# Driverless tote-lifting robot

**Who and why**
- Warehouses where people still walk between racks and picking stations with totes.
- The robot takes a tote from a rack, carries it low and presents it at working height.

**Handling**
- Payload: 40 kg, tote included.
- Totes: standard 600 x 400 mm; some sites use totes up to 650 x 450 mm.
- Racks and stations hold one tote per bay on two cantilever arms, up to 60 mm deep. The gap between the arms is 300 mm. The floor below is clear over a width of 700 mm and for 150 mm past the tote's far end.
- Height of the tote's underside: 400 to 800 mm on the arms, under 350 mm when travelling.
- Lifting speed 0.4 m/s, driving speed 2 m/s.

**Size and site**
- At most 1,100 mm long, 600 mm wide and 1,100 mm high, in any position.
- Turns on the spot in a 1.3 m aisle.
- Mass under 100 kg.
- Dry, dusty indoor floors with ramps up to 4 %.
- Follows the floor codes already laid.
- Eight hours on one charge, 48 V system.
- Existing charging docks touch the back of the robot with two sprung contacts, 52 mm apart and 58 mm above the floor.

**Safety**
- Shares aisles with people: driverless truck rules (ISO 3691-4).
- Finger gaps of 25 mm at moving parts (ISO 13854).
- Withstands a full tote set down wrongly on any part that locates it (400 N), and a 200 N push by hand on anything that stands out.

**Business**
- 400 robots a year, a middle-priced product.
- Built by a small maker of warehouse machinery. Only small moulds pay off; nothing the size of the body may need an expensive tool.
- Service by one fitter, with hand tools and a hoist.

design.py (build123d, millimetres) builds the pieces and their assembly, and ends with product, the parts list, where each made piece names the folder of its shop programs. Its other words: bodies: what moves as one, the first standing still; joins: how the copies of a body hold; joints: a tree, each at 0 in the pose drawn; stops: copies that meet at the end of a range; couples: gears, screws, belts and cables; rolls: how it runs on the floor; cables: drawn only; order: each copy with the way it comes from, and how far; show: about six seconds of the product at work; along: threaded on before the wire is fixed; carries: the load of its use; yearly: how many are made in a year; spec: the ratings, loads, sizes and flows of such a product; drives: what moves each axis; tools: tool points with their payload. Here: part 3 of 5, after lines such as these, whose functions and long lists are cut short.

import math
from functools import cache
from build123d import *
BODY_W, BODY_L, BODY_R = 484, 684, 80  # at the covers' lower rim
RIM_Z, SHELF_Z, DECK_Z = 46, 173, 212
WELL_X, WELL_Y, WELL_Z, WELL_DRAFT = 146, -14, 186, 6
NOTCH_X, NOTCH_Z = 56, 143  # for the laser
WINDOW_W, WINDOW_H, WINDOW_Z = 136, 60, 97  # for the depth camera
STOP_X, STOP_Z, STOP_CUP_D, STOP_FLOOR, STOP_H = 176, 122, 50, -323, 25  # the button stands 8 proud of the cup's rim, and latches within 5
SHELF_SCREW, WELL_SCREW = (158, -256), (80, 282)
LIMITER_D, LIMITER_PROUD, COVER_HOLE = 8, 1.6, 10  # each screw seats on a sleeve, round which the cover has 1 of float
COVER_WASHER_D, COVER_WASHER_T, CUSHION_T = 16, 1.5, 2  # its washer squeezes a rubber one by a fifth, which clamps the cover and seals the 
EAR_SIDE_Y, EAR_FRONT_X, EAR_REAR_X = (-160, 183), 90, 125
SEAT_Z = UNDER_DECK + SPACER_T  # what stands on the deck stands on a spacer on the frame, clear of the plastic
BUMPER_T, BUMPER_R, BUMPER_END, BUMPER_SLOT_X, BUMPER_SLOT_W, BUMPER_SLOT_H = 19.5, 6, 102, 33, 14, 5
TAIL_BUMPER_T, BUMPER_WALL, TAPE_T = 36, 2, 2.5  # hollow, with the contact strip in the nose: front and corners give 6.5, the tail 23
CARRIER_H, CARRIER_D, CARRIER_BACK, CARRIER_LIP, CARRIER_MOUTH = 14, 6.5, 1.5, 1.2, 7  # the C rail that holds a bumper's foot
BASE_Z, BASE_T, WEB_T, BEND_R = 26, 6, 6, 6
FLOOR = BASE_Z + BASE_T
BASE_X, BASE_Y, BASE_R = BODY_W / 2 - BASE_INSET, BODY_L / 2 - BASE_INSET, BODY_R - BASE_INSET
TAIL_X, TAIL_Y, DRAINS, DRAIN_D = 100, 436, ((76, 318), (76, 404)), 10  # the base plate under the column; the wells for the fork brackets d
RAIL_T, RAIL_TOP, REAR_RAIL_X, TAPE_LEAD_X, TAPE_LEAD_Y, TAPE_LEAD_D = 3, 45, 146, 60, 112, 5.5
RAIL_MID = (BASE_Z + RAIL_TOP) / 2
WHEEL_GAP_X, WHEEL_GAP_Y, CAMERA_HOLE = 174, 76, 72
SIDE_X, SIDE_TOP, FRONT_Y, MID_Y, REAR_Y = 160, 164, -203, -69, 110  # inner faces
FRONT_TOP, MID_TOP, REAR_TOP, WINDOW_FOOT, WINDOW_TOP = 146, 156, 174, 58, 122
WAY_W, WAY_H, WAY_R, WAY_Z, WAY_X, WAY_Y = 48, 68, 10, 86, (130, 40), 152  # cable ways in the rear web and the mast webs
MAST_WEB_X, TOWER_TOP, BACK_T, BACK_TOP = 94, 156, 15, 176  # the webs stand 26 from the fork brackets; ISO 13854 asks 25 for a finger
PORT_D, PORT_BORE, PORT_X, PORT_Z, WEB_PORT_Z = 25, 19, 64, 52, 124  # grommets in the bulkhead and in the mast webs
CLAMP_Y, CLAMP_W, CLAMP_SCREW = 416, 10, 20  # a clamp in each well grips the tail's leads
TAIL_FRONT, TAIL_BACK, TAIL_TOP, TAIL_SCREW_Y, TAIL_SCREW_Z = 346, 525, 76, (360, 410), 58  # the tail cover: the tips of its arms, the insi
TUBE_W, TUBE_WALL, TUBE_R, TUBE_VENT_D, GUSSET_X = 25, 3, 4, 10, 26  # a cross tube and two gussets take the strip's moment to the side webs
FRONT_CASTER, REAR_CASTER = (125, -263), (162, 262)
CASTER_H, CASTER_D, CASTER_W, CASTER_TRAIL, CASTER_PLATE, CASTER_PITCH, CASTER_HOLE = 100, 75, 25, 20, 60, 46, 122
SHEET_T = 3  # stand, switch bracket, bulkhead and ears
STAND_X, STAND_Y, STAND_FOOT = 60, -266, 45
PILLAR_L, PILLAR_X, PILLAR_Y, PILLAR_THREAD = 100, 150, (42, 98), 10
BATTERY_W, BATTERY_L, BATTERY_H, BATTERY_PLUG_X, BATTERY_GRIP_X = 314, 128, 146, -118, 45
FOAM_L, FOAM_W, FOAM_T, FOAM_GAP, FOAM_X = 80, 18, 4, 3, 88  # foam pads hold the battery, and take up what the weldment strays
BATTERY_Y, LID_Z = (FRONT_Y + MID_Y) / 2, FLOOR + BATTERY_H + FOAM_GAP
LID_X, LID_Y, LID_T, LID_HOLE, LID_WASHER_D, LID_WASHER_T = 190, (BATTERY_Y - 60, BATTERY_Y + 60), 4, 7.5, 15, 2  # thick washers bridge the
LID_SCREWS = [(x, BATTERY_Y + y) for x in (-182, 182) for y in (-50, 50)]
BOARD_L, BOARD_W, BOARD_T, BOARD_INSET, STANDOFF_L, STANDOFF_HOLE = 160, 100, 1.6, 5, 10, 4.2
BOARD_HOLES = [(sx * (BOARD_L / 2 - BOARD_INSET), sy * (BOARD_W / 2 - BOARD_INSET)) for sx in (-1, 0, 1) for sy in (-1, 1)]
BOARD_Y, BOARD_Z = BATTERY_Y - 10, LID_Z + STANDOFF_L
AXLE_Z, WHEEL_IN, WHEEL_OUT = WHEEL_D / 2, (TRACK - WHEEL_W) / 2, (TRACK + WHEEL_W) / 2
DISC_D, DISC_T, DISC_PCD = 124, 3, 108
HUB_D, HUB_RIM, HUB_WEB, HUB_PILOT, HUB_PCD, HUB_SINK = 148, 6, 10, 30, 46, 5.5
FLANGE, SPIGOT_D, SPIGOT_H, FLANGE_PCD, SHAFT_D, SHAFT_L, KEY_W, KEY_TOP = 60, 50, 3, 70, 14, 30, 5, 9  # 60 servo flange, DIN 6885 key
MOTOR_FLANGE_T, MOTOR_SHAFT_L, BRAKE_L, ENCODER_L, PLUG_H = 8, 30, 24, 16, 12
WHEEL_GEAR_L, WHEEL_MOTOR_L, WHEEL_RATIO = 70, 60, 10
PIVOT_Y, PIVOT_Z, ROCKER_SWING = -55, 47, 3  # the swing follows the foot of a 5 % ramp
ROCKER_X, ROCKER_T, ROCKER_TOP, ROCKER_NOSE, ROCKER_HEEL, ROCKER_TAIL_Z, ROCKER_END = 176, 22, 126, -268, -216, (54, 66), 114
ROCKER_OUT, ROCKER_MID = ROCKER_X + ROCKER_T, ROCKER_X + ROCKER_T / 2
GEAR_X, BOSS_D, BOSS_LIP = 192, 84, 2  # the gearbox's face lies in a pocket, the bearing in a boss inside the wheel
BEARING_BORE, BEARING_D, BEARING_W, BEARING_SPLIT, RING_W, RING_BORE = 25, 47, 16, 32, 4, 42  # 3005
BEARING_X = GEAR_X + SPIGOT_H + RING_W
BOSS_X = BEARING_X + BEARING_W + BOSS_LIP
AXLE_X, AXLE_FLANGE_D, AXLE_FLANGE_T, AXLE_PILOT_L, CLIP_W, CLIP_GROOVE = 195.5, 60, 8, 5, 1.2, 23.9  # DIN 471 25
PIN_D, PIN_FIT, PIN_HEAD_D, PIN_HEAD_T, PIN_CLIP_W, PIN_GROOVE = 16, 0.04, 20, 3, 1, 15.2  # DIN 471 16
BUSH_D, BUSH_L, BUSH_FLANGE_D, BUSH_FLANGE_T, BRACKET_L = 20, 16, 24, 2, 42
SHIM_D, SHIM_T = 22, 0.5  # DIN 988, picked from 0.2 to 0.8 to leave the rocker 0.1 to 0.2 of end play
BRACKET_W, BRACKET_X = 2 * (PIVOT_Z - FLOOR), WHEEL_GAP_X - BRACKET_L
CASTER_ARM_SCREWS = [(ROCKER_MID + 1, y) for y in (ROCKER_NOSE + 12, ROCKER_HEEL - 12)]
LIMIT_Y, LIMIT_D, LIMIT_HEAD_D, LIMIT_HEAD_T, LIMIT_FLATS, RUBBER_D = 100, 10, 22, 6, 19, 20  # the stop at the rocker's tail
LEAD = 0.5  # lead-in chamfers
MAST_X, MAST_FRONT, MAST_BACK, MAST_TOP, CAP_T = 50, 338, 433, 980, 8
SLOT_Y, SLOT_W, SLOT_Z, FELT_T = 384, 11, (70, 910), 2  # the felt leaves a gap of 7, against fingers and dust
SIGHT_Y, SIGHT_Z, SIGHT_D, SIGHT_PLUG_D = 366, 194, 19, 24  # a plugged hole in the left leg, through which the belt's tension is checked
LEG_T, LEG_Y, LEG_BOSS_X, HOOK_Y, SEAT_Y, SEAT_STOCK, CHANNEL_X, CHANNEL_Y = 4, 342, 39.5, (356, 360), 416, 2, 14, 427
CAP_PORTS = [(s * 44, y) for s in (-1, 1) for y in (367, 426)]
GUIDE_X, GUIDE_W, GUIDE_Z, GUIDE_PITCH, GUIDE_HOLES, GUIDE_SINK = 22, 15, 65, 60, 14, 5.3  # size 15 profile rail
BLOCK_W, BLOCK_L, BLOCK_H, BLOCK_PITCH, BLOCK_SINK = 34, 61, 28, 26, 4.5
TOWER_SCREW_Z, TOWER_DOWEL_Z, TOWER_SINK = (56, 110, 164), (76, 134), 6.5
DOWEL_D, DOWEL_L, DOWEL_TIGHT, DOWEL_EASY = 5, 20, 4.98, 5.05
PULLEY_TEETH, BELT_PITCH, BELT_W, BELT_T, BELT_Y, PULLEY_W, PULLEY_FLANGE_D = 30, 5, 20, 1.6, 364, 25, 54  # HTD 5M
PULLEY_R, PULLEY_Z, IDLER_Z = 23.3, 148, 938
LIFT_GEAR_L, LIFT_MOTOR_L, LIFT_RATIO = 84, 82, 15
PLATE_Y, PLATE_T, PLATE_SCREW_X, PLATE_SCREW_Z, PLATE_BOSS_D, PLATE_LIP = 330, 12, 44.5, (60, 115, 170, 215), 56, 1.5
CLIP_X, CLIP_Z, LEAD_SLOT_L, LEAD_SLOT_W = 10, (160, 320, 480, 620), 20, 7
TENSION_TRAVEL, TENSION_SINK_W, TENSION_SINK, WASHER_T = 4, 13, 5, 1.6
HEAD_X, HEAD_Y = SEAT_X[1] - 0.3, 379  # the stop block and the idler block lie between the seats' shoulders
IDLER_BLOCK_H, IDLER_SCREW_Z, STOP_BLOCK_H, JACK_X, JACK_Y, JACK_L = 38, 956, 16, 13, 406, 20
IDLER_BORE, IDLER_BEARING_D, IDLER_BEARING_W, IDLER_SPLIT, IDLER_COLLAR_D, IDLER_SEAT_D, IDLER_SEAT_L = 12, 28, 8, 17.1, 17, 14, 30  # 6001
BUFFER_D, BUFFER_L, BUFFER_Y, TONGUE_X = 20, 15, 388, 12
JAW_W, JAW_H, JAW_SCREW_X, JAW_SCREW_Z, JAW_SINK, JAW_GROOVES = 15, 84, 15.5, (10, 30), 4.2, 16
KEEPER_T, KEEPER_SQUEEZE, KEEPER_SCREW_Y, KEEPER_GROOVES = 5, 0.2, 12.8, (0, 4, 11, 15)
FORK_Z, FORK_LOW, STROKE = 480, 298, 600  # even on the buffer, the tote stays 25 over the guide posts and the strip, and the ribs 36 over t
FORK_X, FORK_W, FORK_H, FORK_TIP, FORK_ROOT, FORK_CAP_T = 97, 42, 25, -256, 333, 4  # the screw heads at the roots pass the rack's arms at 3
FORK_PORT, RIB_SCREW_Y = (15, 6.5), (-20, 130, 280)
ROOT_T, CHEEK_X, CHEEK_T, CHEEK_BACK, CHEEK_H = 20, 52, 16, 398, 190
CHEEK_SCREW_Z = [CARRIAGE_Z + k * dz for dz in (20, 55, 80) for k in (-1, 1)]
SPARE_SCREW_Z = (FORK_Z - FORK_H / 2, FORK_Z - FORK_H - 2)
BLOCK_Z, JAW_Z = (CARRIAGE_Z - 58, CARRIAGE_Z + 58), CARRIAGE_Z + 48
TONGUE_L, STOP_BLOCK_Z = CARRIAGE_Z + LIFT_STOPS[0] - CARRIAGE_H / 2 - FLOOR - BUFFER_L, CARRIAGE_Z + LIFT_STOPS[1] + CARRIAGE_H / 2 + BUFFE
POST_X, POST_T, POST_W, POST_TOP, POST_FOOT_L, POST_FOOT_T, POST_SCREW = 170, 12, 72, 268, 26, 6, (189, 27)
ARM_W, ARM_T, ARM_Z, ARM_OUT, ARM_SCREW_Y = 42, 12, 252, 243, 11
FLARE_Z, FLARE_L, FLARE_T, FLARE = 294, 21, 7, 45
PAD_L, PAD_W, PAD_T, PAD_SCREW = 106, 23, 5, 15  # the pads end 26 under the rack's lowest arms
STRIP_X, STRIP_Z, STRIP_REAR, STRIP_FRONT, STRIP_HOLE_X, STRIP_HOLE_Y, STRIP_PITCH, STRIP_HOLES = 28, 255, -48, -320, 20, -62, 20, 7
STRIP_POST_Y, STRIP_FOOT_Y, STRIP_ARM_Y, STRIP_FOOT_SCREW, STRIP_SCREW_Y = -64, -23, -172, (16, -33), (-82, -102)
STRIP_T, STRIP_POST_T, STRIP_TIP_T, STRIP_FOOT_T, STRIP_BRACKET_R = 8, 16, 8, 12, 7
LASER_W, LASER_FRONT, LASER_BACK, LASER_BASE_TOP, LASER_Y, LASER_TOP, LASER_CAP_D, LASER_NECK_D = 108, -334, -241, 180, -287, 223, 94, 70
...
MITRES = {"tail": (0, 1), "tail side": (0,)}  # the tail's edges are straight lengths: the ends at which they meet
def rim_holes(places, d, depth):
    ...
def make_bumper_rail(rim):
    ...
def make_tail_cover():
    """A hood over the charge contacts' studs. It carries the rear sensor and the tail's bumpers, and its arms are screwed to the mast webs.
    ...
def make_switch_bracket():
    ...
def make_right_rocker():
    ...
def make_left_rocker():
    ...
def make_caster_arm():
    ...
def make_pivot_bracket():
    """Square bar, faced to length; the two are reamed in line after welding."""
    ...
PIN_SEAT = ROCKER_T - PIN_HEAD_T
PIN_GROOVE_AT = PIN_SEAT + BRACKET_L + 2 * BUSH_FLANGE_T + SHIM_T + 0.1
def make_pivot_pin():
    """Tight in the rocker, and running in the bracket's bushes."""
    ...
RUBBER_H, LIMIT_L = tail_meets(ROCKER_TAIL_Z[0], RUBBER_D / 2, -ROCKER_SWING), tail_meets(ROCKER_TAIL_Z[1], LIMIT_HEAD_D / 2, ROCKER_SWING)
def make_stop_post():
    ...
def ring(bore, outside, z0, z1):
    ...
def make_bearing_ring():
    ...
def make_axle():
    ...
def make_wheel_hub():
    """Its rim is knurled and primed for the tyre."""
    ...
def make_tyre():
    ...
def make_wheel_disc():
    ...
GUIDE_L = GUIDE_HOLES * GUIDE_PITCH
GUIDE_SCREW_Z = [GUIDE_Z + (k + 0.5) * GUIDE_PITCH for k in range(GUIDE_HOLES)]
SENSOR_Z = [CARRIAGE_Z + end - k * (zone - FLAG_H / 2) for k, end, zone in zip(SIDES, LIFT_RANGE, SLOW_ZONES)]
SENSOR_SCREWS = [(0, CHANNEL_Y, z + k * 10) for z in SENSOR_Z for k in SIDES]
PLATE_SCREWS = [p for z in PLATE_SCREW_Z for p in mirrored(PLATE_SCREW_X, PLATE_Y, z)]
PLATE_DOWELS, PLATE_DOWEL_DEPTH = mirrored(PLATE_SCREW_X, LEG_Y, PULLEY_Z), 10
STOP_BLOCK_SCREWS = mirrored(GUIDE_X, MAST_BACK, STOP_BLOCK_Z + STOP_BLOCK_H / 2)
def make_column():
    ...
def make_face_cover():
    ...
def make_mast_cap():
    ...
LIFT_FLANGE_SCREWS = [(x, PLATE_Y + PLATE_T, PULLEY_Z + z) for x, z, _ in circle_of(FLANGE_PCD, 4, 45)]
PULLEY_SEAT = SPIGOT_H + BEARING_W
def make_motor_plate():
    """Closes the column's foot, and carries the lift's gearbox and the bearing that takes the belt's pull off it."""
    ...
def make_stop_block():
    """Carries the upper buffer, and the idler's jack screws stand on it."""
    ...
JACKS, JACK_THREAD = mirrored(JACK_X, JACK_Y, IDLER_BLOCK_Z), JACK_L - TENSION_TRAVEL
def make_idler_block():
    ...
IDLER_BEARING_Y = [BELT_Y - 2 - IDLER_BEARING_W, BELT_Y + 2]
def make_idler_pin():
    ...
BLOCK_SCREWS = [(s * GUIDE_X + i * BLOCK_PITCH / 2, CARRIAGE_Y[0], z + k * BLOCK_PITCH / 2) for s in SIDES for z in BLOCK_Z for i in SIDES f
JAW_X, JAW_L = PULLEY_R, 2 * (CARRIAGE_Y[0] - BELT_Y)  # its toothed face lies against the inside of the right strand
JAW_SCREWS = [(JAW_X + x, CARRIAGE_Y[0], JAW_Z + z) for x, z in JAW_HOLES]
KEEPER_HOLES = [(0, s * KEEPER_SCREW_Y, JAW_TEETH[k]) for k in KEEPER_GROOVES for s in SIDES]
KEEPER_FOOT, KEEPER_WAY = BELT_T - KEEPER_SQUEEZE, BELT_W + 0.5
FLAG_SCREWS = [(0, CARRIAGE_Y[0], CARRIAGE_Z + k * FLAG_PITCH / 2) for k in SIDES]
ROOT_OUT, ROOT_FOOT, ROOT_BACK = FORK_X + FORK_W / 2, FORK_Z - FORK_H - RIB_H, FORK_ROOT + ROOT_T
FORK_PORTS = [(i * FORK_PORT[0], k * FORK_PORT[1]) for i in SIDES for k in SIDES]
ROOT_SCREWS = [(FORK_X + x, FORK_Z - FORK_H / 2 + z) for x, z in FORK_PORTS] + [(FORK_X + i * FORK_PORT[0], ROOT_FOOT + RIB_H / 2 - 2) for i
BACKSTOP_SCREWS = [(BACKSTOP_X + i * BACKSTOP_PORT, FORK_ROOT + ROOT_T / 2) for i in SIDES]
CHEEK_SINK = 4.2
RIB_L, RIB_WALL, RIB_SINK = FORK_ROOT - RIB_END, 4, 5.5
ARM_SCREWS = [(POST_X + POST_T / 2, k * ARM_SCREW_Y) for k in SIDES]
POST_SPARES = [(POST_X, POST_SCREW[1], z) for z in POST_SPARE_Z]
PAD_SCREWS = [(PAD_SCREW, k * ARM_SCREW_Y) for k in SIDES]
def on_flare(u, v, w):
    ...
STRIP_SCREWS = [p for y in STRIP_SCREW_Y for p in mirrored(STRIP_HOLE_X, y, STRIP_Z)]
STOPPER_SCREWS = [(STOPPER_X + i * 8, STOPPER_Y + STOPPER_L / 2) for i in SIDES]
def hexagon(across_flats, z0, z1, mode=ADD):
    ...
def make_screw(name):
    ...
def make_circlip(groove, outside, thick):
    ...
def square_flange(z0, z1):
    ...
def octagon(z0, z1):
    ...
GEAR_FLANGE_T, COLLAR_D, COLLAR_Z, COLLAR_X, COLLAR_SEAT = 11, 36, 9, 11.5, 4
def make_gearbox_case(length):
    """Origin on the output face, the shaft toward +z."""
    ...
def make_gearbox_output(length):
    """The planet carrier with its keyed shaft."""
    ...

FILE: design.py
def make_gearbox_input(length):
    """The sun pinion with the hub that clamps the motor's shaft."""
    with BuildPart() as part:
        low, high, floor = COLLAR_Z - 5 - length, COLLAR_Z + 5 - length, MOTOR_SHAFT_L + 0.5 - length
        turned([(SHAFT_D, low), (COLLAR_D, low), (COLLAR_D, high), (23.95, high), (23.95, 32.5 - length), (9, 32.5 - length), (9, -14.5), (0, -14.5), (0, floor), (SHAFT_D, floor)])
        block(-COLLAR_D, 0, -0.5, 0.5, low, high, CUT)
        counterbored([(-COLLAR_X, COLLAR_D / 2, COLLAR_Z - length)], -Y, 4, COLLAR_D / 2 - COLLAR_SEAT, COLLAR_D / 2)
        holes([(-COLLAR_X, 0, COLLAR_Z - length)], -Y, 4, COLLAR_D / 2)
    return part.part


POWER_PLUG_Z = -22


def make_stator(length):
    """Origin on the flange, the shaft toward +z, the power plug toward +y."""
    with BuildPart() as part:
        square_flange(-MOTOR_FLANGE_T, 0)
        octagon(-length, 0)
        rounds([(0, 0, 0)], Z, SPIGOT_D, SPIGOT_H)
        bores([(0, 0, SPIGOT_H)], -Z, [(SHAFT_D + 0.05, 0), (SHAFT_D + 0.05, 11), (33, 11), (33, length - 4), (10.05, length - 4), (10.05, length + SPIGOT_H)])
        holes(circle_of(FLANGE_PCD, 4, 45), -Z, CLEAR[5], MOTOR_FLANGE_T)
        block(-12, 12, FLANGE / 2, FLANGE / 2 + PLUG_H, POWER_PLUG_Z - 8, POWER_PLUG_Z + 8)
    return part.part


def make_rotor(length):
    tail, disc = -length - BRAKE_L - 8, -length - BRAKE_L / 2
    with BuildPart() as part:
        turned([(0, tail), (10, tail), (10, disc - 2), (38, disc - 2), (38, disc + 2), (10, disc + 2), (10, 7.1 - length), (32, 7.1 - length), (32, -8.1), (SHAFT_D, -8.1), (SHAFT_D, MOTOR_SHAFT_L), (0, MOTOR_SHAFT_L)])
    return part.part


def make_brake():
    with BuildPart() as part:
        octagon(-BRAKE_L, 0)
        bores([(0, 0, 0)], -Z, [(12, 0), (12, BRAKE_L / 2 - 2.3), (40, BRAKE_L / 2 - 2.3), (40, BRAKE_L / 2 + 2.3), (12, BRAKE_L / 2 + 2.3), (12, BRAKE_L)])
        block(-6, 6, FLANGE / 2, FLANGE / 2 + PLUG_H, -BRAKE_L / 2 - 6, -BRAKE_L / 2 + 6)  # the coil's own plug
    return part.part


def make_encoder():
    with BuildPart() as part:
        octagon(-ENCODER_L, 0)
        holes([(0, 0, 0)], -Z, 12, 9)
        block(-10, 10, FLANGE / 2, FLANGE / 2 + PLUG_H, 2 - ENCODER_L, -2)
    return part.part


def make_bush():
    with BuildPart() as part:
        turned([(PIN_D, -BUSH_L + BUSH_FLANGE_T), (BUSH_D, -BUSH_L + BUSH_FLANGE_T), (BUSH_D, 0), (BUSH_FLANGE_D, 0), (BUSH_FLANGE_D, BUSH_FLANGE_T), (PIN_D, BUSH_FLANGE_T)])
    return part.part


RACE_Z = CASTER_H - 9


def make_caster_plate():
    with BuildPart() as part:
        prism("z", oblong(-CASTER_PLATE / 2, CASTER_PLATE / 2, -CASTER_PLATE / 2, CASTER_PLATE / 2, 5), CASTER_H - 3, CASTER_H)
        rounds([(0, 0, RACE_Z)], Z, 44, 6)
        bores([(0, 0, RACE_Z)], Z, [(12, 0), (12, 4), (20, 4), (20, 9)])
        holes([(x, y, CASTER_H) for x, y in CASTER_SCREWS], -Z, CLEAR[6], 3)
    return part.part


def make_caster_fork():
    hub, side = CASTER_D / 2, CASTER_W / 2
    with BuildPart() as part:
        turned([(0, RACE_Z - 4), (44, RACE_Z - 4), (44, RACE_Z), (11.9, RACE_Z), (11.9, RACE_Z + 4.1), (18, RACE_Z + 4.1), (18, RACE_Z + 7), (0, RACE_Z + 7)])
        for s in SIDES:
            prism("x", [(-15, RACE_Z - 4), (CASTER_TRAIL - 8, hub - 8, 5), (CASTER_TRAIL + 10, hub - 8, 5), (16, RACE_Z - 4)], s * (side + 0.2), s * (side + 3))
        rounds([(-side - 5, CASTER_TRAIL, hub)], X, 8, CASTER_W + 10)
    return part.part


def make_caster_wheel():
    with BuildPart() as part:
        turned([(8.1, -CASTER_W / 2), (CASTER_D, -CASTER_W / 2, 4), (CASTER_D, CASTER_W / 2, 4), (8.1, CASTER_W / 2)])
    return part.part


def rail_section(play=0.0):
    w, p = GUIDE_W / 2 + play, play
    return both_sides([(w, 0), (w, -5), (w - 2, -7), (w - 2, -9 + p), (w, -11 + p), (w, -GUIDE_W - p)])


def make_guide_rail():
    with BuildPart() as part:
        prism("z", rail_section(), 0, GUIDE_L)
        bores([(0, -GUIDE_W, z - GUIDE_Z) for z in GUIDE_SCREW_Z], Y, [(7.5, 0), (7.5, GUIDE_SINK), (CLEAR[4], GUIDE_SINK), (CLEAR[4], GUIDE_W)])
    return part.part


BLOCK_HOLES = [(i * BLOCK_PITCH / 2, -BLOCK_H, k * BLOCK_PITCH / 2) for i in SIDES for k in SIDES]


def make_guide_block():
    with BuildPart() as part:
        prism("z", oblong(-BLOCK_W / 2, BLOCK_W / 2, -BLOCK_H, -4.3), -BLOCK_L / 2, BLOCK_L / 2)
        prism("z", rail_section(0.03), -BLOCK_L, BLOCK_L, CUT)
        holes(BLOCK_HOLES, Y, 4, 6)
    return part.part


def pulley_rim():
    """30 teeth between two flanges, about z."""
    side, r = (PULLEY_W - BELT_W - 2) / 2, 2 * PULLEY_R
    turned([(0, -PULLEY_W / 2), (PULLEY_FLANGE_D, -PULLEY_W / 2), (PULLEY_FLANGE_D, side - PULLEY_W / 2), (r, side - PULLEY_W / 2), (r, PULLEY_W / 2 - side), (PULLEY_FLANGE_D, PULLEY_W / 2 - side),
            (PULLEY_FLANGE_D, PULLEY_W / 2), (0, PULLEY_W / 2)])
    holes(circle_of(r - 1.2, PULLEY_TEETH, 6, side - PULLEY_W / 2), Z, 3.1, PULLEY_W - 2 * side)


PULLEY_HUB_END, PULLEY_SHOULDER, PULLEY_SET, PULLEY_SET_R = PLATE_Y + SPIGOT_H - BELT_Y, PLATE_Y + PULLEY_SEAT - BELT_Y, -8.5, 20


def make_drive_pulley():
    with BuildPart() as part:
        pulley_rim()
        turned([(0, PULLEY_HUB_END), (BEARING_BORE - 2 * LEAD, PULLEY_HUB_END), (BEARING_BORE, PULLEY_HUB_END + LEAD), (BEARING_BORE, PULLEY_SHOULDER),
                (BEARING_SPLIT - 1, PULLEY_SHOULDER), (BEARING_SPLIT - 1, 0), (0, 0)])
        holes([(0, 0, PULLEY_HUB_END)], Z, SHAFT_D, 50)
        block(0, KEY_TOP + 0.3, -KEY_W / 2, KEY_W / 2, PULLEY_HUB_END, PULLEY_W, CUT)
        holes([(0, 0, PULLEY_SET)], X, 4, PULLEY_FLANGE_D)
    return part.part


def make_idler_pulley():
    with BuildPart() as part:
        pulley_rim()
        seat = IDLER_BEARING_D - 0.02  # N7
        bores([(0, 0, -PULLEY_W / 2)], Z, [(seat, 0), (seat, PULLEY_W / 2 - 2), (24, PULLEY_W / 2 - 2), (24, PULLEY_W / 2 + 2), (seat, PULLEY_W / 2 + 2), (seat, PULLEY_W)])
    return part.part


def make_belt():
    """The belt's corded back."""
    with BuildPart() as part:
        with BuildSketch(Plane.XZ):
            with Locations((0, (PULLEY_Z + IDLER_Z) / 2)):
                SlotCenterToCenter(IDLER_Z - PULLEY_Z, 2 * (PULLEY_R + BELT_T), rotation=90)
                SlotCenterToCenter(IDLER_Z - PULLEY_Z, 2 * PULLEY_R, rotation=90, mode=CUT)
        extrude(amount=BELT_W / 2, both=True)
    return part.part


BUFFER_STUD = 6


def make_buffer(length):
    with BuildPart() as part:
        turned([(0, -BUFFER_STUD), (6, -BUFFER_STUD), (6, 0), (BUFFER_D, 0), (BUFFER_D, length, 2), (0, length)])
    return part.part


SENSOR_T = 10


def make_lift_sensor():
    with BuildPart() as part:
        block(-7, 7, -SENSOR_T, 0, -16, 16)
        bores([(0, -SENSOR_T, k * 10) for k in SIDES], Y, [(6, 0), (6, 3.5), (CLEAR[3], 3.5), (CLEAR[3], SENSOR_T)])
    return part.part


def make_brush_strip():
    with BuildPart() as part:
        block(0, LEG_T, 0, FELT_T, SLOT_Z[0] + SLOT_W / 2, SLOT_Z[1] - SLOT_W / 2)
    return part.part


def make_cable_clip():
    with BuildPart() as part:
        prism("z", oblong(-3, 3, -7, 0), -8, 8)
        holes([(0, -4, -8)], Z, 3.2, 16)
        block(-1, 1, -7, -4, -8, 8, CUT)
    return part.part


def make_twin_clip():
    with BuildPart() as part:
        prism("z", oblong(-3.3, 3.3, -12, 0, 2), -8, 8)
        prism("z", oblong(-2.6, 2.6, -11.3, -0.7, 2), -8, 8, CUT)
        block(-1.5, 1.5, -12, -6, -8, 8, CUT)
    return part.part


def make_cable_clamp():
    with BuildPart() as part:
        block(-CLAMP_W / 2, CLAMP_SCREW + 6, -CLAMP_W / 2, CLAMP_W / 2, 0, TAB_T)
        block(-CLAMP_W / 2, CLAMP_W / 2, -CLAMP_W / 2, CLAMP_W / 2, 0, PORT_Z - FLOOR)
        for d, mode in ((PORT_BORE + 3, ADD), (PORT_BORE, CUT)):
            rounds([(0, -CLAMP_W / 2, PORT_Z - FLOOR)], Y, d, CLAMP_W, mode)
        holes([(CLAMP_SCREW, 0, 0)], Z, CLEAR[4], TAB_T)
    return part.part


def make_cable_lug():
    """The ring lies on z = 0, the crimped barrel points to +x."""
    with BuildPart() as part:
        rounds([(0, 0, 0)], Z, 11, LUG_T)
        block(0, 12, -2.5, 2.5, 0, LUG_T)
        rounds([(10, 0, 3.7)], X, 7, 10)
        holes([(0, 0, 0)], Z, 6.4, LUG_T)
    return part.part

def along_rim(rim, half, short=0, mode=ADD, mitred=True):
    """Sweeps a section along a bumper rail, ending so far short of its ends. half: its upper half, as corners (height over the middle, distance from the rail)."""
    corners, radius, mitres = [Vector(*c, RAIL_MID) for c in RIMS[rim][0]], RIMS[rim][1], MITRES.get(rim, ()) if mitred else ()
    inward = (corners[1] - corners[0]).normalized(), (corners[-2] - corners[-1]).normalized()
    start, end = (corners[-k] + inward[k] * (-2 * TAIL_BUMPER_T if k in mitres else short) for k in (0, 1))
    out = Z.cross(inward[0])
    with BuildLine(mode=Mode.PRIVATE) as path:
        FilletPolyline(start, *corners[1:-1], end, radius=radius) if radius else Line(start, end)
    with BuildPart(mode=Mode.PRIVATE) as length:
        sweep(outline(both_sides(half), Plane(start + out * RAIL_T, x_dir=Z, z_dir=-inward[0])), path.line)
        for k in mitres:
            split(bisect_by=Plane(corners[-k], z_dir=inward[k] + out).offset(short))
    add(length.part, mode=mode)


BUMPER_DEPTH = {"front": BUMPER_T, "rear": BUMPER_T, "tail": TAIL_BUMPER_T, "tail side": TAIL_BUMPER_T}
CHAMBER_H, CHAMBER_R = RAIL_TOP - BASE_Z - 2 * BUMPER_WALL, BUMPER_R - BUMPER_WALL


def make_bumper_carrier(rim):
    v, lip, mouth = CARRIER_H / 2, CARRIER_D - CARRIER_LIP, CARRIER_MOUTH / 2
    with BuildPart() as part:
        along_rim(rim, [(v, 0), (v, CARRIER_D), (mouth, CARRIER_D), (mouth, lip), (v - CARRIER_LIP, lip), (v - CARRIER_LIP, CARRIER_BACK)], mitred=False)
        rim_holes(RIMS[rim][2], CLEAR[3], RAIL_T + CARRIER_BACK)
        rim_holes(RIMS[rim][3:], TAPE_LEAD_D, RAIL_T + CARRIER_BACK)
    return part.part


def make_bumper(rim):
    """A hollow rubber profile with sealed ends, on a T foot that clears the carrier's screws."""
    v, nose, lip, mouth, barb = (RAIL_TOP - BASE_Z) / 2, BUMPER_DEPTH[rim], CARRIER_D - CARRIER_LIP, CARRIER_MOUTH / 2, CARRIER_H / 2 - CARRIER_LIP - 0.3
    with BuildPart() as part:
        along_rim(rim, [(barb, lip - 1.8), (barb, lip), (mouth, lip), (mouth, CARRIER_D), (v, CARRIER_D), (v, nose, BUMPER_R)])
        along_rim(rim, [(CHAMBER_H / 2, CARRIER_D + BUMPER_WALL), (CHAMBER_H / 2, nose - BUMPER_WALL, CHAMBER_R)], BUMPER_WALL, CUT)
        rim_holes(RIMS[rim][3:], TAPE_LEAD_D, RAIL_T + CARRIER_D + BUMPER_WALL)
        for s in SIDES if rim == "front" else ():
            prism("y", oblong(s * BUMPER_SLOT_X - BUMPER_SLOT_W / 2, s * BUMPER_SLOT_X + BUMPER_SLOT_W / 2, 0, BASE_Z + BUMPER_SLOT_H, 2), -BODY_L, -BASE_Y - RAIL_T - CARRIER_D, CUT)
    return part.part


def make_contact_strip(rim):
    v, front = CHAMBER_H / 2 - CHAMBER_R, BUMPER_DEPTH[rim] - BUMPER_WALL
    with BuildPart() as part:
        along_rim(rim, [(v, front - TAPE_T), (v, front)], 2 * BUMPER_WALL)
    return part.part


def make_edge_strip():
    """Lines a cable way, from z = 0 through the web."""
    with BuildPart() as part:
        for grow, z0, z1 in ((1, -1.5, 0), (0, 0, WEB_T), (2.5, WEB_T, WEB_T + 1.5)):
            prism("z", cable_way(0, grow, 0), z0, z1)
        prism("z", cable_way(0, -1.5, 0), -WEB_T, 2 * WEB_T, CUT)
    return part.part


def make_pillar():
    with BuildPart() as part:
        hexagon(8, 0, PILLAR_L)
        rounds([(0, 0, 0)], -Z, 5, BASE_T)
        holes([(0, 0, PILLAR_L)], -Z, 5, PILLAR_THREAD)
    return part.part


def make_dowel():
    with BuildPart() as part:
        turned([(0, 0), (DOWEL_D - 1, 0), (DOWEL_D, LEAD), (DOWEL_D, DOWEL_L - LEAD), (DOWEL_D - 1, DOWEL_L), (0, DOWEL_L)])
    return part.part


def make_sight_plug():
    """Four sprung legs catch behind the column's wall."""
    stem, bore, wall = SIGHT_D - 0.2, SIGHT_D - 2.2, MAST_X - LEG_BOSS_X
    with BuildPart() as part:
        turned([(0, 1), (SIGHT_PLUG_D - 2, 1), (SIGHT_PLUG_D, 0), (stem, 0), (stem, -wall), (SIGHT_D + 0.8, -wall - 0.3), (SIGHT_D - 1, -wall - 2), (bore, -wall - 2), (bore, 0), (0, 0)])
        with BuildSketch(Plane.XY.offset(-1)):
            for angle in (45, 135):
                Rectangle(SIGHT_PLUG_D, 7, rotation=angle)
        extrude(amount=-wall - 1, mode=CUT)
    return part.part


def make_lead_grommet():
    """Lines the hole for a bumper's lead, through rail and carrier."""
    lip, grip = TAPE_LEAD_D + 1, RAIL_T + CARRIER_BACK
    with BuildPart() as part:
        turned([(3.5, -1), (lip, -1), (lip, 0), (TAPE_LEAD_D, 0), (TAPE_LEAD_D, grip), (lip, grip), (lip, grip + 1), (3.5, grip + 1)])
    return part.part


def make_foam_pad():
    with BuildPart() as part:
        block(-FOAM_L / 2, FOAM_L / 2, -FOAM_W / 2, FOAM_W / 2, 0, FOAM_T)
    return part.part


BATTERY_PLUG_H = 22


def make_battery():
    with BuildPart() as part:
        prism("z", oblong(-BATTERY_W / 2, BATTERY_W / 2, -BATTERY_L / 2, BATTERY_L / 2, 10), 0, BATTERY_H)
        chamfer(part.edges().group_by(Axis.Z)[0], 4)
        block(BATTERY_PLUG_X - 14, BATTERY_PLUG_X + 14, -33, 33, BATTERY_H, BATTERY_H + BATTERY_PLUG_H)
        for x, y, z in mirrored(BATTERY_GRIP_X, -48, BATTERY_H):  # two sunken handles
            prism("z", oblong(x - 26, x + 26, y, -y, 8), z - 32, z, CUT)
            rounds([(x, y, z - 7)], Y, 12, -2 * y)
    return part.part


def cased(half, width, height, sockets=(), fins=0):
    """An electric unit on a plate with two screw holes. sockets: boxes (x0, x1, y0, y1, z0, z1)."""
    with BuildPart() as part:
        prism("z", oblong(-half - 5, half + 5, -width / 2, width / 2, 2), 0, TAB_T)
        prism("z", oblong(6 - half, half - 6, -width / 2, width / 2, 2), TAB_T, height)
        for k in range(fins):
            y = (k + 0.5) * width / fins - width / 2
            block(-half, half, y - 1.5, y + 1.5, height - 4, height, CUT)
        for socket in sockets:
            block(*socket)
        holes(mirrored(half, 0, 0), Z, CLEAR[4], TAB_T)
    return part.part


def on_top(height, xs, size=12, rise=8):
    return [(x - size / 2, x + size / 2, -size / 2 - 2, size / 2 + 2, height - 4, height + rise) for x in xs]


DRIVE_H, DRIVE_SOCKETS = 26, (-42, -21, 0, 21, 42)


def make_servo_drive():
    return cased(DRIVE_SCREW, 62, DRIVE_H, on_top(DRIVE_H, DRIVE_SOCKETS, 14), fins=6)


def make_contactor():
    with BuildPart() as part:
        add(cased(CONTACTOR_SCREW, 40, 14))
        rounds([(0, 0, 14)], Z, 40, 38)
        rounds(mirrored(11, 0, 52), Z, 10, 8)
    return part.part


def make_precharge():
    return cased(PRECHARGE_SCREW, 28, 20)


def make_fuse_holder():
    return cased(FUSE_SCREW, 24, 18)


def make_distribution_block():
    return cased(BUSBAR_SCREW, 48, 30)


def make_chopper():
    return cased(CHOPPER_SCREW, 46, 26, on_top(26, (-30,), 14), fins=5)


def make_shorting_relay():
    return cased(BRIDGE_UNIT_SCREW, 36, 32)


def make_brake_terminal():
    return cased(BRIDGE_UNIT_SCREW, 28, 22)


def make_rear_sensor():
    """A small scanner, with its socket underneath."""
    half, base = REAR_SENSOR_W / 2, 48
    with BuildPart() as part:
        prism("z", oblong(-half, half, -half, half, 8), 0, base)
        turned([(0, base), (56, base), (68, 76), (74, 78), (74, 86, 3), (0, 86)])
        rounds([(0, 0, 0)], -Z, LASER_SOCKET_D, LASER_SOCKET_L)
        holes(REAR_SENSOR_HOLES, Z, 5, 9)
    return part.part


def make_stop_box():
    with BuildPart() as part:
        add(cased(STOP_BOX_SCREW, 52, STOP_BOX_H))
        holes([(0, 0, STOP_BOX_H)], -Z, BARREL_D, BARREL_L)
    return part.part


def make_release_switch():
    with BuildPart() as part:
        add(cased(RELEASE_SCREW, 40, 24))
        rounds([(9, 0, 24)], Z, 18, 4)
        block(5, 13, -1, 1, 20, 28, CUT)  # keyway
        rounds([(-11, 0, 24)], Z, 12, 6)  # socket
    return part.part


def make_converter():
    return cased(CONVERTER_SCREW, 76, 30, on_top(30, (-36, 36), 14), fins=8)


def make_speaker():
    with BuildPart() as part:
        add(cased(SPEAKER_SCREW, 44, 29))
        bores([(0, -22, 15.5)], Y, [(24, 0), (10, 5)])
    return part.part


def make_ring_light():
    with BuildPart() as part:
        prism("z", oblong(-RING_SCREW - 5, RING_SCREW + 5, -7, 7, 3), 0, TAB_T)
        rounds([(0, 0, 0)], Z, CAMERA_HOLE + 6, 9)
        holes([(0, 0, 0)], Z, CAMERA_HOLE - 12, 9)
        holes(mirrored(RING_SCREW, 0, 0), Z, CLEAR[4], TAB_T)
    return part.part


def make_floor_camera():
    with BuildPart() as part:
        add(cased(CAMERA_SCREW, 29, 36, [(-6, 6, 14, 20, 16, 30)]))
        rounds([(0, 0, 0)], -Z, 20, 18)
    return part.part


def make_computer():
    with BuildPart() as part:
        add(cased(COMPUTER_SCREW, 76, 34, [(-44, 44, -42, -37, 8, 22), (-44, 44, 37, 42, 8, 22)], fins=9))
        for x in (-35, 35):  # folded antennas
            rounds([(x, -34, 37)], Y, 8, 68)
    return part.part


def make_safety_controller():
    return cased(SAFETY_SCREW, 76, 38, [(-44, 44, -42, -37, 8, 28), (-44, 44, 37, 42, 8, 28)])


LASER_SOCKETS = mirrored(LASER_SOCKET_X, LASER_BACK, LASER_SOCKET_Z)


def make_laser_base():
    with BuildPart() as part:
        prism("z", both_sides([(LASER_W / 2 - 7, LASER_FRONT, 2), (LASER_W / 2, LASER_FRONT + 7, 2), (LASER_W / 2, LASER_BACK, 2)]), NOTCH_Z, LASER_BASE_TOP)
        chamfer(part.edges().group_by(Axis.Z)[-1], 1.5)
        rounds(LASER_SOCKETS, Y, LASER_SOCKET_D, LASER_SOCKET_L)
        holes([(x, y, NOTCH_Z) for x, y in LASER_SCREWS], Z, 5, 9)
    return part.part


def make_laser_plug():
    """Its coupling nut stands on z = 0, and the lead leaves toward +x."""
    with BuildPart() as part:
        rounds([(0, 0, 0)], Z, 15, 28)
        rounds([(0, 0, 20)], X, 13, 28)
        holes([(0, 0, 0)], Z, LASER_SOCKET_D, LASER_SOCKET_L - LASER_PLUG_GAP)
    return part.part


def make_laser_head():
    h = LASER_TOP - LASER_BASE_TOP
    with BuildPart() as part:
        turned([(0, 0), (LASER_NECK_D + 6, 0), (LASER_NECK_D + 6, 4), (LASER_NECK_D, 5), (LASER_CAP_D - 12, h - 12), (LASER_CAP_D, h - 10), (LASER_CAP_D, h - 3, 4), (LASER_CAP_D - 40, h), (0, h)])
    return part.part


def make_depth_camera():
    with BuildPart() as part:
        prism("y", oblong(-DEPTH_W / 2, DEPTH_W / 2, -DEPTH_H / 2, DEPTH_H / 2, 6), -DEPTH_H, 0)
        holes([(x, -DEPTH_H, 0) for x in (-30, -12, 14, 30)], Y, 11, 1)
        holes(mirrored(DEPTH_SCREW_X, 0, 0), -Y, 3, 5)
    return part.part


BARREL_D, BARREL_L, RESET_D = 22, 12, 12


def make_stop_button():
    with BuildPart() as part:
        turned([(0, -BARREL_L), (BARREL_D, -BARREL_L), (BARREL_D, 0), (28, 0), (28, 7), (20, 7), (20, STOP_H - 10), (31, STOP_H - 10), (31, STOP_H - 2, 3), (16, STOP_H), (0, STOP_H)])
    return part.part


def make_isolator_knob():
    with BuildPart() as part:
        turned([(0, -BARREL_L), (BARREL_D, -BARREL_L), (BARREL_D, 0), (29, 0), (29, 6, 1), (0, 6)])
        prism("z", oblong(-13, 13, -3.5, 3.5, 2), 6, 16)
    return part.part


def make_switch_block(side, length):
    """Screws onto an operator's barrel from behind the panel."""
    with BuildPart() as part:
        prism("z", oblong(-side / 2, side / 2, -side / 2, side / 2, 3), -length, 0)
        holes([(0, 0, 0)], -Z, BARREL_D, BARREL_L)
    return part.part


def make_reset_button():
    with BuildPart() as part:
        turned([(0, -20), (RESET_D, -20), (RESET_D, 0), (14, 0), (14, 2), (9, 2), (9, 4), (0, 4)])
    return part.part


def make_grommet(d, bore, wall):
    with BuildPart() as part:
        turned([(bore, -1.5), (d + 1.5, -1.5), (d + 1.5, 0), (d, 0), (d, wall), (d + 4, wall), (d + 4, wall + 1.5), (bore, wall + 1.5)])
    return part.part


def make_lamp():
    with BuildPart() as part:
        block(-17, 17, 0, 8, -6, 6)
    return part.part


# ================================================================ where things stand
def toward(point, way, x_dir=None):
    return Plane(point, x_dir=x_dir, z_dir=way).location


def on_axle(side, x):
    """On a wheel's axis, z outward and x down."""
    return toward((side * x, 0, AXLE_Z), X * side, -Z)


def on_pivot(side, x, way=1):
    return toward((side * x, PIVOT_Y, PIVOT_Z), X * side * way, -Z)


def wheel_motor(side, back=0):
    """The same with y up, for the plugs."""
    return toward((side * (GEAR_X - WHEEL_GEAR_L - back), 0, AXLE_Z), X * side, Y * side)


def on_lift_axis(y, x_dir=-X):
    return toward((0, y, PULLEY_Z), Y, x_dir)


def round_axle(side, x, pcd, count, first):
    return [((on_axle(side, x) * Pos(p)).position, X * side) for p in circle_of(pcd, count, first)]


def heads(points, way, lift=0):
    return [(Vector(p) + way * lift, way) for p in points]


def collar_screw(place, length):
    return [((place * Pos(-COLLAR_X, COLLAR_SEAT, COLLAR_Z - length)).position, Plane(place).y_dir)]


HAND = {-1: "left", 1: "right"}
TURNED = {-1: Rot(0, 0, 180), 1: Location()}
LIFT_MOTOR_Y = PLATE_Y - LIFT_GEAR_L
TENSION_SCREWS = mirrored(GUIDE_X, MAST_BACK - TENSION_SINK, IDLER_SCREW_Z)
ON_JAW, COVER_SCREWS = Pos(JAW_X, BELT_Y, JAW_Z), mirrored(*SHELF_SCREW, SHELF_Z) + mirrored(*WELL_SCREW, WELL_Z)


def caster_screws(*places):
    return heads([(x + u, y + v, CASTER_H - 3) for x, y in places for u, v in CASTER_SCREWS], -Z)


def carrier_screws(rim, side=1):
    return [(Vector(side * x, y, RAIL_MID) + out * (RAIL_T + CARRIER_BACK), out) for x, y, way in RIMS[rim][2] for out in [Vector(side * way.X, way.Y)]]


# Each set of screws: its standard part, the body that it belongs to, and (place, way of the head) for each. All carry a locking patch, DIN 267-28.
SCREWS = {
    "rear casters": ("ISO7380 M6x10", "frame", caster_screws(*CASTERS[2:])),
    "units": ("ISO7380 M4x8", "frame", heads([p for places in UNIT_SCREWS.values() for p in places], Z, TAB_T)),
    "tray": ("ISO7380 M5x10", "frame", heads([(x, y, TRAY_TOP) for x, y, _ in PILLARS], Z)),
    "tray units": ("ISO7380 M4x6", "frame", heads(TRAY_UNIT_SCREWS, Z, TAB_T)),
    "fuse": ("ISO7380 M4x6", "frame", heads(FUSE_SCREWS, Z, TAB_T)),
    "bridge units": ("ISO7380 M4x8", "frame", heads(BRIDGE_UNIT_SCREWS, Z, TAB_T)),
    "mast units": ("ISO7380 M4x8", "frame", heads(MAST_UNIT_SCREWS, Y, TAB_T)),
    "rear sensor": ("ISO7380 M5x10", "frame", heads(REAR_SENSOR_SCREWS, -Z)),
    "tail cover": ("ISO7380 M6x10", "frame", [(Vector(s * (TAIL_X + RAIL_T), y, TAIL_SCREW_Z), X * s) for s in SIDES for y in TAIL_SCREW_Y]),
    "tail carriers": ("ISO7380 M3x4", "frame", carrier_screws("tail") + carrier_screws("tail side", -1) + carrier_screws("tail side")),
    "carriers": ("ISO7380 M3x6", "frame", carrier_screws("front") + carrier_screws("rear", -1) + carrier_screws("rear")),
    "lid": ("ISO7380 M5x12", "frame", heads([(x, y, LID_TOP) for x, y in LID_SCREWS], Z, LID_WASHER_T)),
    "board": ("ISO7380 M3x8", "frame", heads([(x, BOARD_Y + y, BOARD_Z + BOARD_T) for x, y in BOARD_HOLES], Z)),
    "laser": ("ISO7380 M5x10", "frame", heads([(x, y, NOTCH_Z - SHEET_T) for x, y in LASER_SCREWS], -Z)),
    "depth camera": ("ISO7380 M3x6", "frame", heads(mirrored(DEPTH_SCREW_X, STAND_Y + SHEET_T, WINDOW_Z), Y)),
    "hood": ("ISO7380 M4x10", "frame", heads(mirrored(HOOD_SCREW_X, STAND_Y + SHEET_T, WINDOW_Z), Y)),
    "stand": ("ISO7380 M5x8", "frame", heads(STAND_SCREWS, Z, SHEET_T)),
    "lift gearbox": ("ISO7380 M5x20", "frame", heads(LIFT_FLANGE_SCREWS, Y)),
    "lift motor": ("ISO4762 M5x16", "frame", heads([(x, LIFT_MOTOR_Y - MOTOR_FLANGE_T, z) for x, _, z in LIFT_FLANGE_SCREWS], -Y)),
    "lift collar": ("ISO4762 M4x12", "lift rotor", collar_screw(on_lift_axis(PLATE_Y, -Z), LIFT_GEAR_L)),
    "pulley": ("ISO4026 M4x6", "lift pulley", heads([(0, BELT_Y + PULLEY_SET, PULLEY_Z - KEY_TOP - 6)], -Z)),
    "motor plate": ("ISO4762 M5x20", "frame", heads(PLATE_SCREWS, -Y)),
    "lift sensors": ("ISO4762 M3x12", "frame", heads(SENSOR_SCREWS, -Y, SENSOR_T - 3.5)),
    "rails": ("ISO4762 M4x20", "frame", heads([p for z in GUIDE_SCREW_Z for p in mirrored(GUIDE_X, SEAT_Y, z)], -Y, GUIDE_W - GUIDE_SINK)),
    "blocks": ("ISO4762 M4x8", "carriage", heads(BLOCK_SCREWS, -Y, -BLOCK_SINK)),
    "idler": ("ISO7380 M6x25", "frame", heads(TENSION_SCREWS, Y, WASHER_T)),
    "flag": ("ISO4762 M4x12", "carriage", heads(FLAG_SCREWS, -Y, -BLOCK_SINK)),
    "jaw": ("ISO4762 M4x35", "carriage", heads(JAW_SCREWS, -Y, JAW_L - JAW_SINK)),
    "keeper": ("ISO4762 M3x16", "carriage", heads([(ON_JAW * Pos(p)).position for p in KEEPER_HOLES], X, KEEPER_FOOT + KEEPER_T)),
    "stop block": ("ISO7380 M8x30", "frame", heads(STOP_BLOCK_SCREWS, Y)),
    "tower": ("ISO4762 M6x20", "frame", heads(TOWER_SCREWS, Y, -TOWER_SINK)),
    "yoke": ("ISO4762 M8x25", "frame", heads(YOKE_SCREWS, Y)),
    "cap": ("ISO10642 M5x20", "frame", heads([(x, y, MAST_TOP) for x, y in CAP_PORTS], Z)),
    "jack": (f"ISO4026 M6x{JACK_L}", "frame", heads(JACKS, Z, JACK_THREAD)),
    "shelf": ("ISO7380 M6x12", "frame", heads(COVER_SCREWS[:2], Z, LIMITER_PROUD + COVER_WASHER_T)),
    "well": ("ISO7380 M6x12", "frame", heads(COVER_SCREWS[2:], Z, LIMITER_PROUD + COVER_WASHER_T)),
    "posts": ("ISO7380 M6x16", "frame", heads([(x, y, SEAT_Z + POST_FOOT_T) for x, y in POST_SCREWS], Z)),
    "strip bracket": ("ISO7380 M6x25", "frame", heads(mirrored(*STRIP_FOOT_SCREW, SEAT_Z + STRIP_FOOT_T), Z)),
    "strip": ("ISO7380 M4x16", "frame", heads(STRIP_SCREWS, Z, STRIP_T)),
    "front stop": ("ISO4762 M4x20", "frame", heads([(x, y, STRIP_Z) for x, y in STOPPER_SCREWS], -Z)),
}
for side, hand in HAND.items():
    SCREWS |= {
        f"{hand} gearbox": ("ISO4762 M5x35", f"{hand} rocker", round_axle(side, BOSS_X, FLANGE_PCD, 4, 45)),
        f"{hand} motor": ("ISO4762 M5x16", f"{hand} rocker", [(p, -w) for p, w in round_axle(side, GEAR_X - WHEEL_GEAR_L - MOTOR_FLANGE_T, FLANGE_PCD, 4, 45)]),
        f"{hand} collar": ("ISO4762 M4x12", f"{hand} rotor", collar_screw(on_axle(side, GEAR_X), WHEEL_GEAR_L)),
        f"{hand} caster arm": ("ISO4762 M6x20", f"{hand} rocker", heads([(side * x, y, CASTER_H) for x, y in CASTER_ARM_SCREWS], -Z)),
        f"{hand} caster": ("ISO7380 M6x10", f"{hand} rocker", caster_screws((side * FRONT_CASTER[0], FRONT_CASTER[1]))),
        f"{hand} hub": ("ISO4762 M5x12", f"{hand} wheel", round_axle(side, WHEEL_OUT - HUB_SINK, HUB_PCD, 6, 30)),
        f"{hand} disc": ("ISO7380 M4x10", f"{hand} wheel", round_axle(side, WHEEL_OUT + DISC_T, DISC_PCD, 3, 0)),
        f"{hand} stop post": ("ISO10642 M6x16", "frame", heads([(side * ROCKER_MID, LIMIT_Y, BASE_Z)], -Z)),
        f"{hand} rib": ("ISO4762 M5x25", "carriage", heads([(side * FORK_X, y, ROOT_FOOT + RIB_SINK) for y in RIB_SCREW_Y], -Z)),
        f"{hand} tip": ("ISO10642 M4x12", "carriage", heads([(side * FORK_X + x, FORK_TIP, FORK_Z - FORK_H / 2 + z) for x, z in FORK_PORTS], -Y)),
        f"{hand} root": ("ISO4762 M4x35", "carriage", heads([(side * x, ROOT_BACK, z) for x, z in ROOT_SCREWS], Y)),
        f"{hand} back stop": ("ISO4762 M5x55", "carriage", heads([(side * x, y, ROOT_FOOT) for x, y in BACKSTOP_SCREWS], -Z)),
        f"{hand} spare": ("ISO7380 M4x6", "carriage", heads([(side * ROOT_OUT, FORK_ROOT + ROOT_T / 2, z) for z in SPARE_SCREW_Z], X * side)),
        f"{hand} cheek": ("ISO4762 M4x12", "carriage", heads([(side * (CHEEK_X + CHEEK_T - CHEEK_SINK), SLOT_Y, z) for z in CHEEK_SCREW_Z], X * side)),
        f"{hand} arm": ("ISO7380 M6x25", "frame", heads([(side * x, y, ARM_Z + ARM_T) for x, y in ARM_SCREWS], Z)),
        f"{hand} post spare": ("ISO7380 M4x12", "frame", heads([(side * x, side * y, z) for x, y, z in POST_SPARES], -X * side)),
        f"{hand} pad": ("ISO10642 M4x12", "frame", heads([(TURNED[side] * Pos(on_flare(u, v, PAD_T))).position for u, v in PAD_SCREWS], Z.rotate(Axis.Y, -side * FLARE))),
    }
SCREW_KINDS = {"ISO4762": "Cap screw", "ISO7380": "Button screw", "ISO10642": "Countersunk screw", "ISO4026": "Set screw"}


def screw_name(standard):
    kind, size = standard.split()
    return f"{SCREW_KINDS[kind]} {size}"


def screws(standard):
    """Every copy of one screw, set after set."""
    return [toward(p, way) * make_screw(standard) for name, _, places in SCREWS.values() if name == standard for p, way in places]


def screws_in(job):
    """The copies of one set, by name."""
    standard, _, places = SCREWS[job]
    earlier = list(SCREWS)[:list(SCREWS).index(job)]
    first = sum(len(SCREWS[j][2]) for j in earlier if SCREWS[j][0] == standard)
    return [f"{screw_name(standard)}-{first + k + 1}" for k in range(len(places))]


def copies(piece, places):
    return [place * piece for place in places]


def flipped(z):
    """The left and the right place of a piece that is turned over for the left side, about its middle height."""
    return [Pos(0, 0, 2 * z) * Rot(0, 180, 0), Location()]


ON_CORNERS, ON_CASTERS, ON_BEARINGS = flipped(RAIL_MID), [Pos(x, y) for x, y in CASTERS], [on_axle(s, BEARING_X) for s in SIDES]
LEAD_INS = [(Vector(side * x, y, RAIL_MID), Vector(side * way.X, way.Y)) for rim, side in (("front", 1), ("rear", -1), ("rear", 1), ("tail", 1), ("tail side", -1), ("tail side", 1)) for x, y, way in RIMS[rim][3:]]
ON_WAYS = [toward((x, REAR_Y, z), Y, X) for x, z in REAR_WAYS] + [toward((s * (MAST_WEB_X + WEB_T), WAY_Y, WAY_Z), -X * s, Y) for s in SIDES]
FOAM_Z = (WINDOW_TOP + FRONT_TOP) / 2

ON_FOAM = [*[toward((s * SIDE_X, BATTERY_Y, FOAM_Z), -X * s, Y) for s in SIDES], toward((0, FRONT_Y, FOAM_Z), Y, X), toward((0, MID_Y, FOAM_Z), -Y, X),
           *[toward(p, -Z, Y) for p in mirrored(FOAM_X, BATTERY_Y, LID_Z)]]
ON_EARS = [Pos(x, y) * Rot(0, 0, turn) for s in SIDES for x, y, turn in ((s * EAR_FRONT_X, -BASE_Y, 180), (s * BASE_X, EAR_SIDE_Y[0], -90 * s), (s * BASE_X, EAR_SIDE_Y[1], -90 * s), (s * EAR_REAR_X, BASE_Y, 0))]
ON_DOWELS = [toward((x, MAST_BACK + DOWEL_L / 2, z), -Y) for x, _, z in TOWER_DOWELS] + [toward((x, PLATE_Y, z), Y) for x, _, z in PLATE_DOWELS]
ON_IDLER = [toward((0, y, IDLER_Z), Y) for y in IDLER_BEARING_Y]

if __name__ == "__main__":
    assembly = Compound(children=[
        make_base_plate(),  # Base plate-1
        make_left_side_web(),  # Left side web-1
        make_right_side_web(),  # Right side web-1
        make_front_web(),  # Front web-1
        make_middle_web(),  # Middle web-1
        make_rear_web(),  # Rear web-1
        make_left_mast_web(),  # Left mast web-1
        make_right_mast_web(),  # Right mast web-1
        make_mast_yoke(),  # Mast yoke-1
        make_bulkhead(),  # Bulkhead-1
        Pos(0, TUBE_Y, TUBE_Z) * make_cross_tube(),  # Cross tube-1
        *copies(make_tab_gusset(), [Pos(x, 0, 0) for x in (-GUSSET_X - WEB_T, GUSSET_X)]),  # Tab gusset
        *copies(make_skirt_ear(), ON_EARS),  # Skirt ear
        make_mast_back_plate(),  # Mast back plate-1
        make_switch_bracket(),  # Switch bracket-1
        *copies(make_caster_bridge(), ON_CASTERS[2:]),  # Caster bridge
        make_bumper_rail("front"),  # Front bumper rail-1
        *copies(make_bumper_rail("rear"), ON_CORNERS),  # Rear bumper rail
        make_tail_cover(),  # Tail cover-1
        *copies(make_edge_strip(), ON_WAYS),  # Edge strip
        *copies(make_grommet(PORT_D, PORT_BORE, SHEET_T), [toward(p, Y) for p in PORTS]),  # Bulkhead grommet
        *copies(make_grommet(PORT_D, PORT_BORE, WEB_T), [toward((s * (MAST_WEB_X + WEB_T), SHORTING_RELAY[1], WEB_PORT_Z), -X * s) for s in SIDES]),  # Web grommet
        *copies(make_caster_plate(), ON_CASTERS),  # Caster plate
        *copies(make_caster_fork(), ON_CASTERS),  # Caster fork
        *copies(make_caster_wheel(), [toward((x, y + CASTER_TRAIL, CASTER_D / 2), X) for x, y in CASTERS]),  # Caster wheel
        make_left_rocker(),  # Left rocker-1
        make_right_rocker(),  # Right rocker-1
        *copies(make_caster_arm(), flipped(CASTER_H + WEB_T / 2)),  # Caster arm
        *copies(make_bush(), [on_pivot(s, BRACKET_X + BRACKET_L * (k > 0), k) for s in SIDES for k in SIDES]),  # Rocker bush
        *copies(make_pivot_bracket(), [on_pivot(s, BRACKET_X) for s in SIDES]),  # Pivot bracket
        *copies(make_pivot_pin(), [on_pivot(s, ROCKER_X + PIN_SEAT) for s in SIDES]),  # Pivot pin
        *copies(ring(PIN_D, SHIM_D, 0, SHIM_T), [on_pivot(s, BRACKET_X - BUSH_FLANGE_T, -1) for s in SIDES]),  # Pivot shim
        *copies(make_circlip(PIN_GROOVE, 20, PIN_CLIP_W), [on_pivot(s, ROCKER_X + PIN_SEAT - PIN_GROOVE_AT, -1) for s in SIDES]),  # Pivot circlip
        *copies(make_stop_post(), [Pos(p) for p in mirrored(ROCKER_MID, LIMIT_Y, FLOOR)]),  # Stop post
        *copies(ring(LIMIT_D - 0.3, RUBBER_D, 0, RUBBER_H), [Pos(p) for p in mirrored(ROCKER_MID, LIMIT_Y, FLOOR)]),  # Rocker stop
        *copies(ring(BEARING_BORE, BEARING_SPLIT, 0, BEARING_W), ON_BEARINGS),  # Wheel bearing inner
        *copies(ring(BEARING_SPLIT, BEARING_D, 0, BEARING_W), ON_BEARINGS),  # Wheel bearing outer
        *copies(make_bearing_ring(), [on_axle(s, BEARING_X - RING_W) for s in SIDES]),  # Bearing ring
        *copies(make_axle(), [on_axle(s, AXLE_X) for s in SIDES]),  # Axle
        *copies(make_circlip(CLIP_GROOVE, 30, CLIP_W), [on_axle(s, BEARING_X - CLIP_W) for s in SIDES]),  # Axle circlip
        *copies(make_wheel_hub(), [on_axle(s, WHEEL_IN) for s in SIDES]),  # Wheel hub
        *copies(make_tyre(), [on_axle(s, WHEEL_IN) for s in SIDES]),  # Tyre
        *copies(make_wheel_disc(), [on_axle(s, WHEEL_OUT) for s in SIDES]),  # Wheel disc
        *copies(make_gearbox_case(WHEEL_GEAR_L), [on_axle(s, GEAR_X) for s in SIDES]),  # Wheel gearbox case
        *copies(make_gearbox_output(WHEEL_GEAR_L), [on_axle(s, GEAR_X) for s in SIDES]),  # Wheel gearbox carrier
        *copies(make_gearbox_input(WHEEL_GEAR_L), [on_axle(s, GEAR_X) for s in SIDES]),  # Wheel gearbox sun
        *copies(make_stator(WHEEL_MOTOR_L), [wheel_motor(s) for s in SIDES]),  # Wheel stator
        *copies(make_rotor(WHEEL_MOTOR_L), [wheel_motor(s) for s in SIDES]),  # Wheel rotor
        *copies(make_brake(), [wheel_motor(s, WHEEL_MOTOR_L) for s in SIDES]),  # Wheel brake
        *copies(make_encoder(), [wheel_motor(s, WHEEL_MOTOR_L + BRAKE_L) for s in SIDES]),  # Wheel encoder
        make_motor_plate(),  # Motor plate-1
        on_lift_axis(PLATE_Y, -Z) * make_gearbox_case(LIFT_GEAR_L),  # Lift gearbox case-1
        on_lift_axis(PLATE_Y, -Z) * make_gearbox_output(LIFT_GEAR_L),  # Lift gearbox carrier-1
        on_lift_axis(PLATE_Y, -Z) * make_gearbox_input(LIFT_GEAR_L),  # Lift gearbox sun-1
        on_lift_axis(LIFT_MOTOR_Y) * make_stator(LIFT_MOTOR_L),  # Lift stator-1
        on_lift_axis(LIFT_MOTOR_Y) * make_rotor(LIFT_MOTOR_L),  # Lift rotor-1
        on_lift_axis(LIFT_MOTOR_Y - LIFT_MOTOR_L, Z) * make_brake(),  # Lift brake-1
        on_lift_axis(LIFT_MOTOR_Y - LIFT_MOTOR_L - BRAKE_L, Z) * make_encoder(),  # Lift encoder-1
        on_lift_axis(BELT_Y, -Z) * make_drive_pulley(),  # Drive pulley-1
        on_lift_axis(PLATE_Y + SPIGOT_H) * ring(BEARING_BORE, BEARING_SPLIT, 0, BEARING_W),  # Pulley bearing inner-1
        on_lift_axis(PLATE_Y + SPIGOT_H) * ring(BEARING_SPLIT, BEARING_D, 0, BEARING_W),  # Pulley bearing outer-1
        make_column(),  # Column-1
        *copies(make_dowel(), ON_DOWELS),  # Dowel
        toward((-MAST_X, SIGHT_Y, SIGHT_Z), -X) * make_sight_plug(),  # Sight plug-1
        *copies(make_cable_clip(), [Pos(CLIP_X, CHANNEL_Y, z) for z in CLIP_Z]),  # Cable clip
        *copies(make_twin_clip(), [Pos(-CLIP_X, CHANNEL_Y, z) for z in CLIP_Z]),  # Twin clip
        *copies(ring(6.4, 12, 0, WASHER_T), [toward(p, Y) for p in TENSION_SCREWS]),  # Idler washer
        make_face_cover(),  # Face cover-1
        make_mast_cap(),  # Mast cap-1
        *copies(make_brush_strip(), [Pos(s * (MAST_X - LEG_T / 2), SLOT_Y) * TURNED[k] * Pos(-LEG_T / 2, -SLOT_W / 2) for s in SIDES for k in SIDES]),  # Brush strip
        *copies(make_guide_rail(), [Pos(s * GUIDE_X, SEAT_Y, GUIDE_Z) for s in SIDES]),  # Guide rail
        *copies(make_guide_block(), [Pos(s * GUIDE_X, SEAT_Y, z) for s in SIDES for z in BLOCK_Z]),  # Guide block
        *copies(make_lift_sensor(), [Pos(0, CHANNEL_Y, z) for z in SENSOR_Z]),  # Lift sensor
        Pos(0, BUFFER_Y, FLOOR) * make_buffer(BUFFER_L),  # Lift buffer-1
        toward((0, BUFFER_Y, STOP_BLOCK_Z), -Z) * make_buffer(BUFFER_L),  # Lift buffer-2
        make_stop_block(),  # Stop block-1
        make_idler_block(),  # Idler block-1
        toward((0, HEAD_Y, IDLER_Z), -Y) * make_idler_pin(),  # Idler pin-1
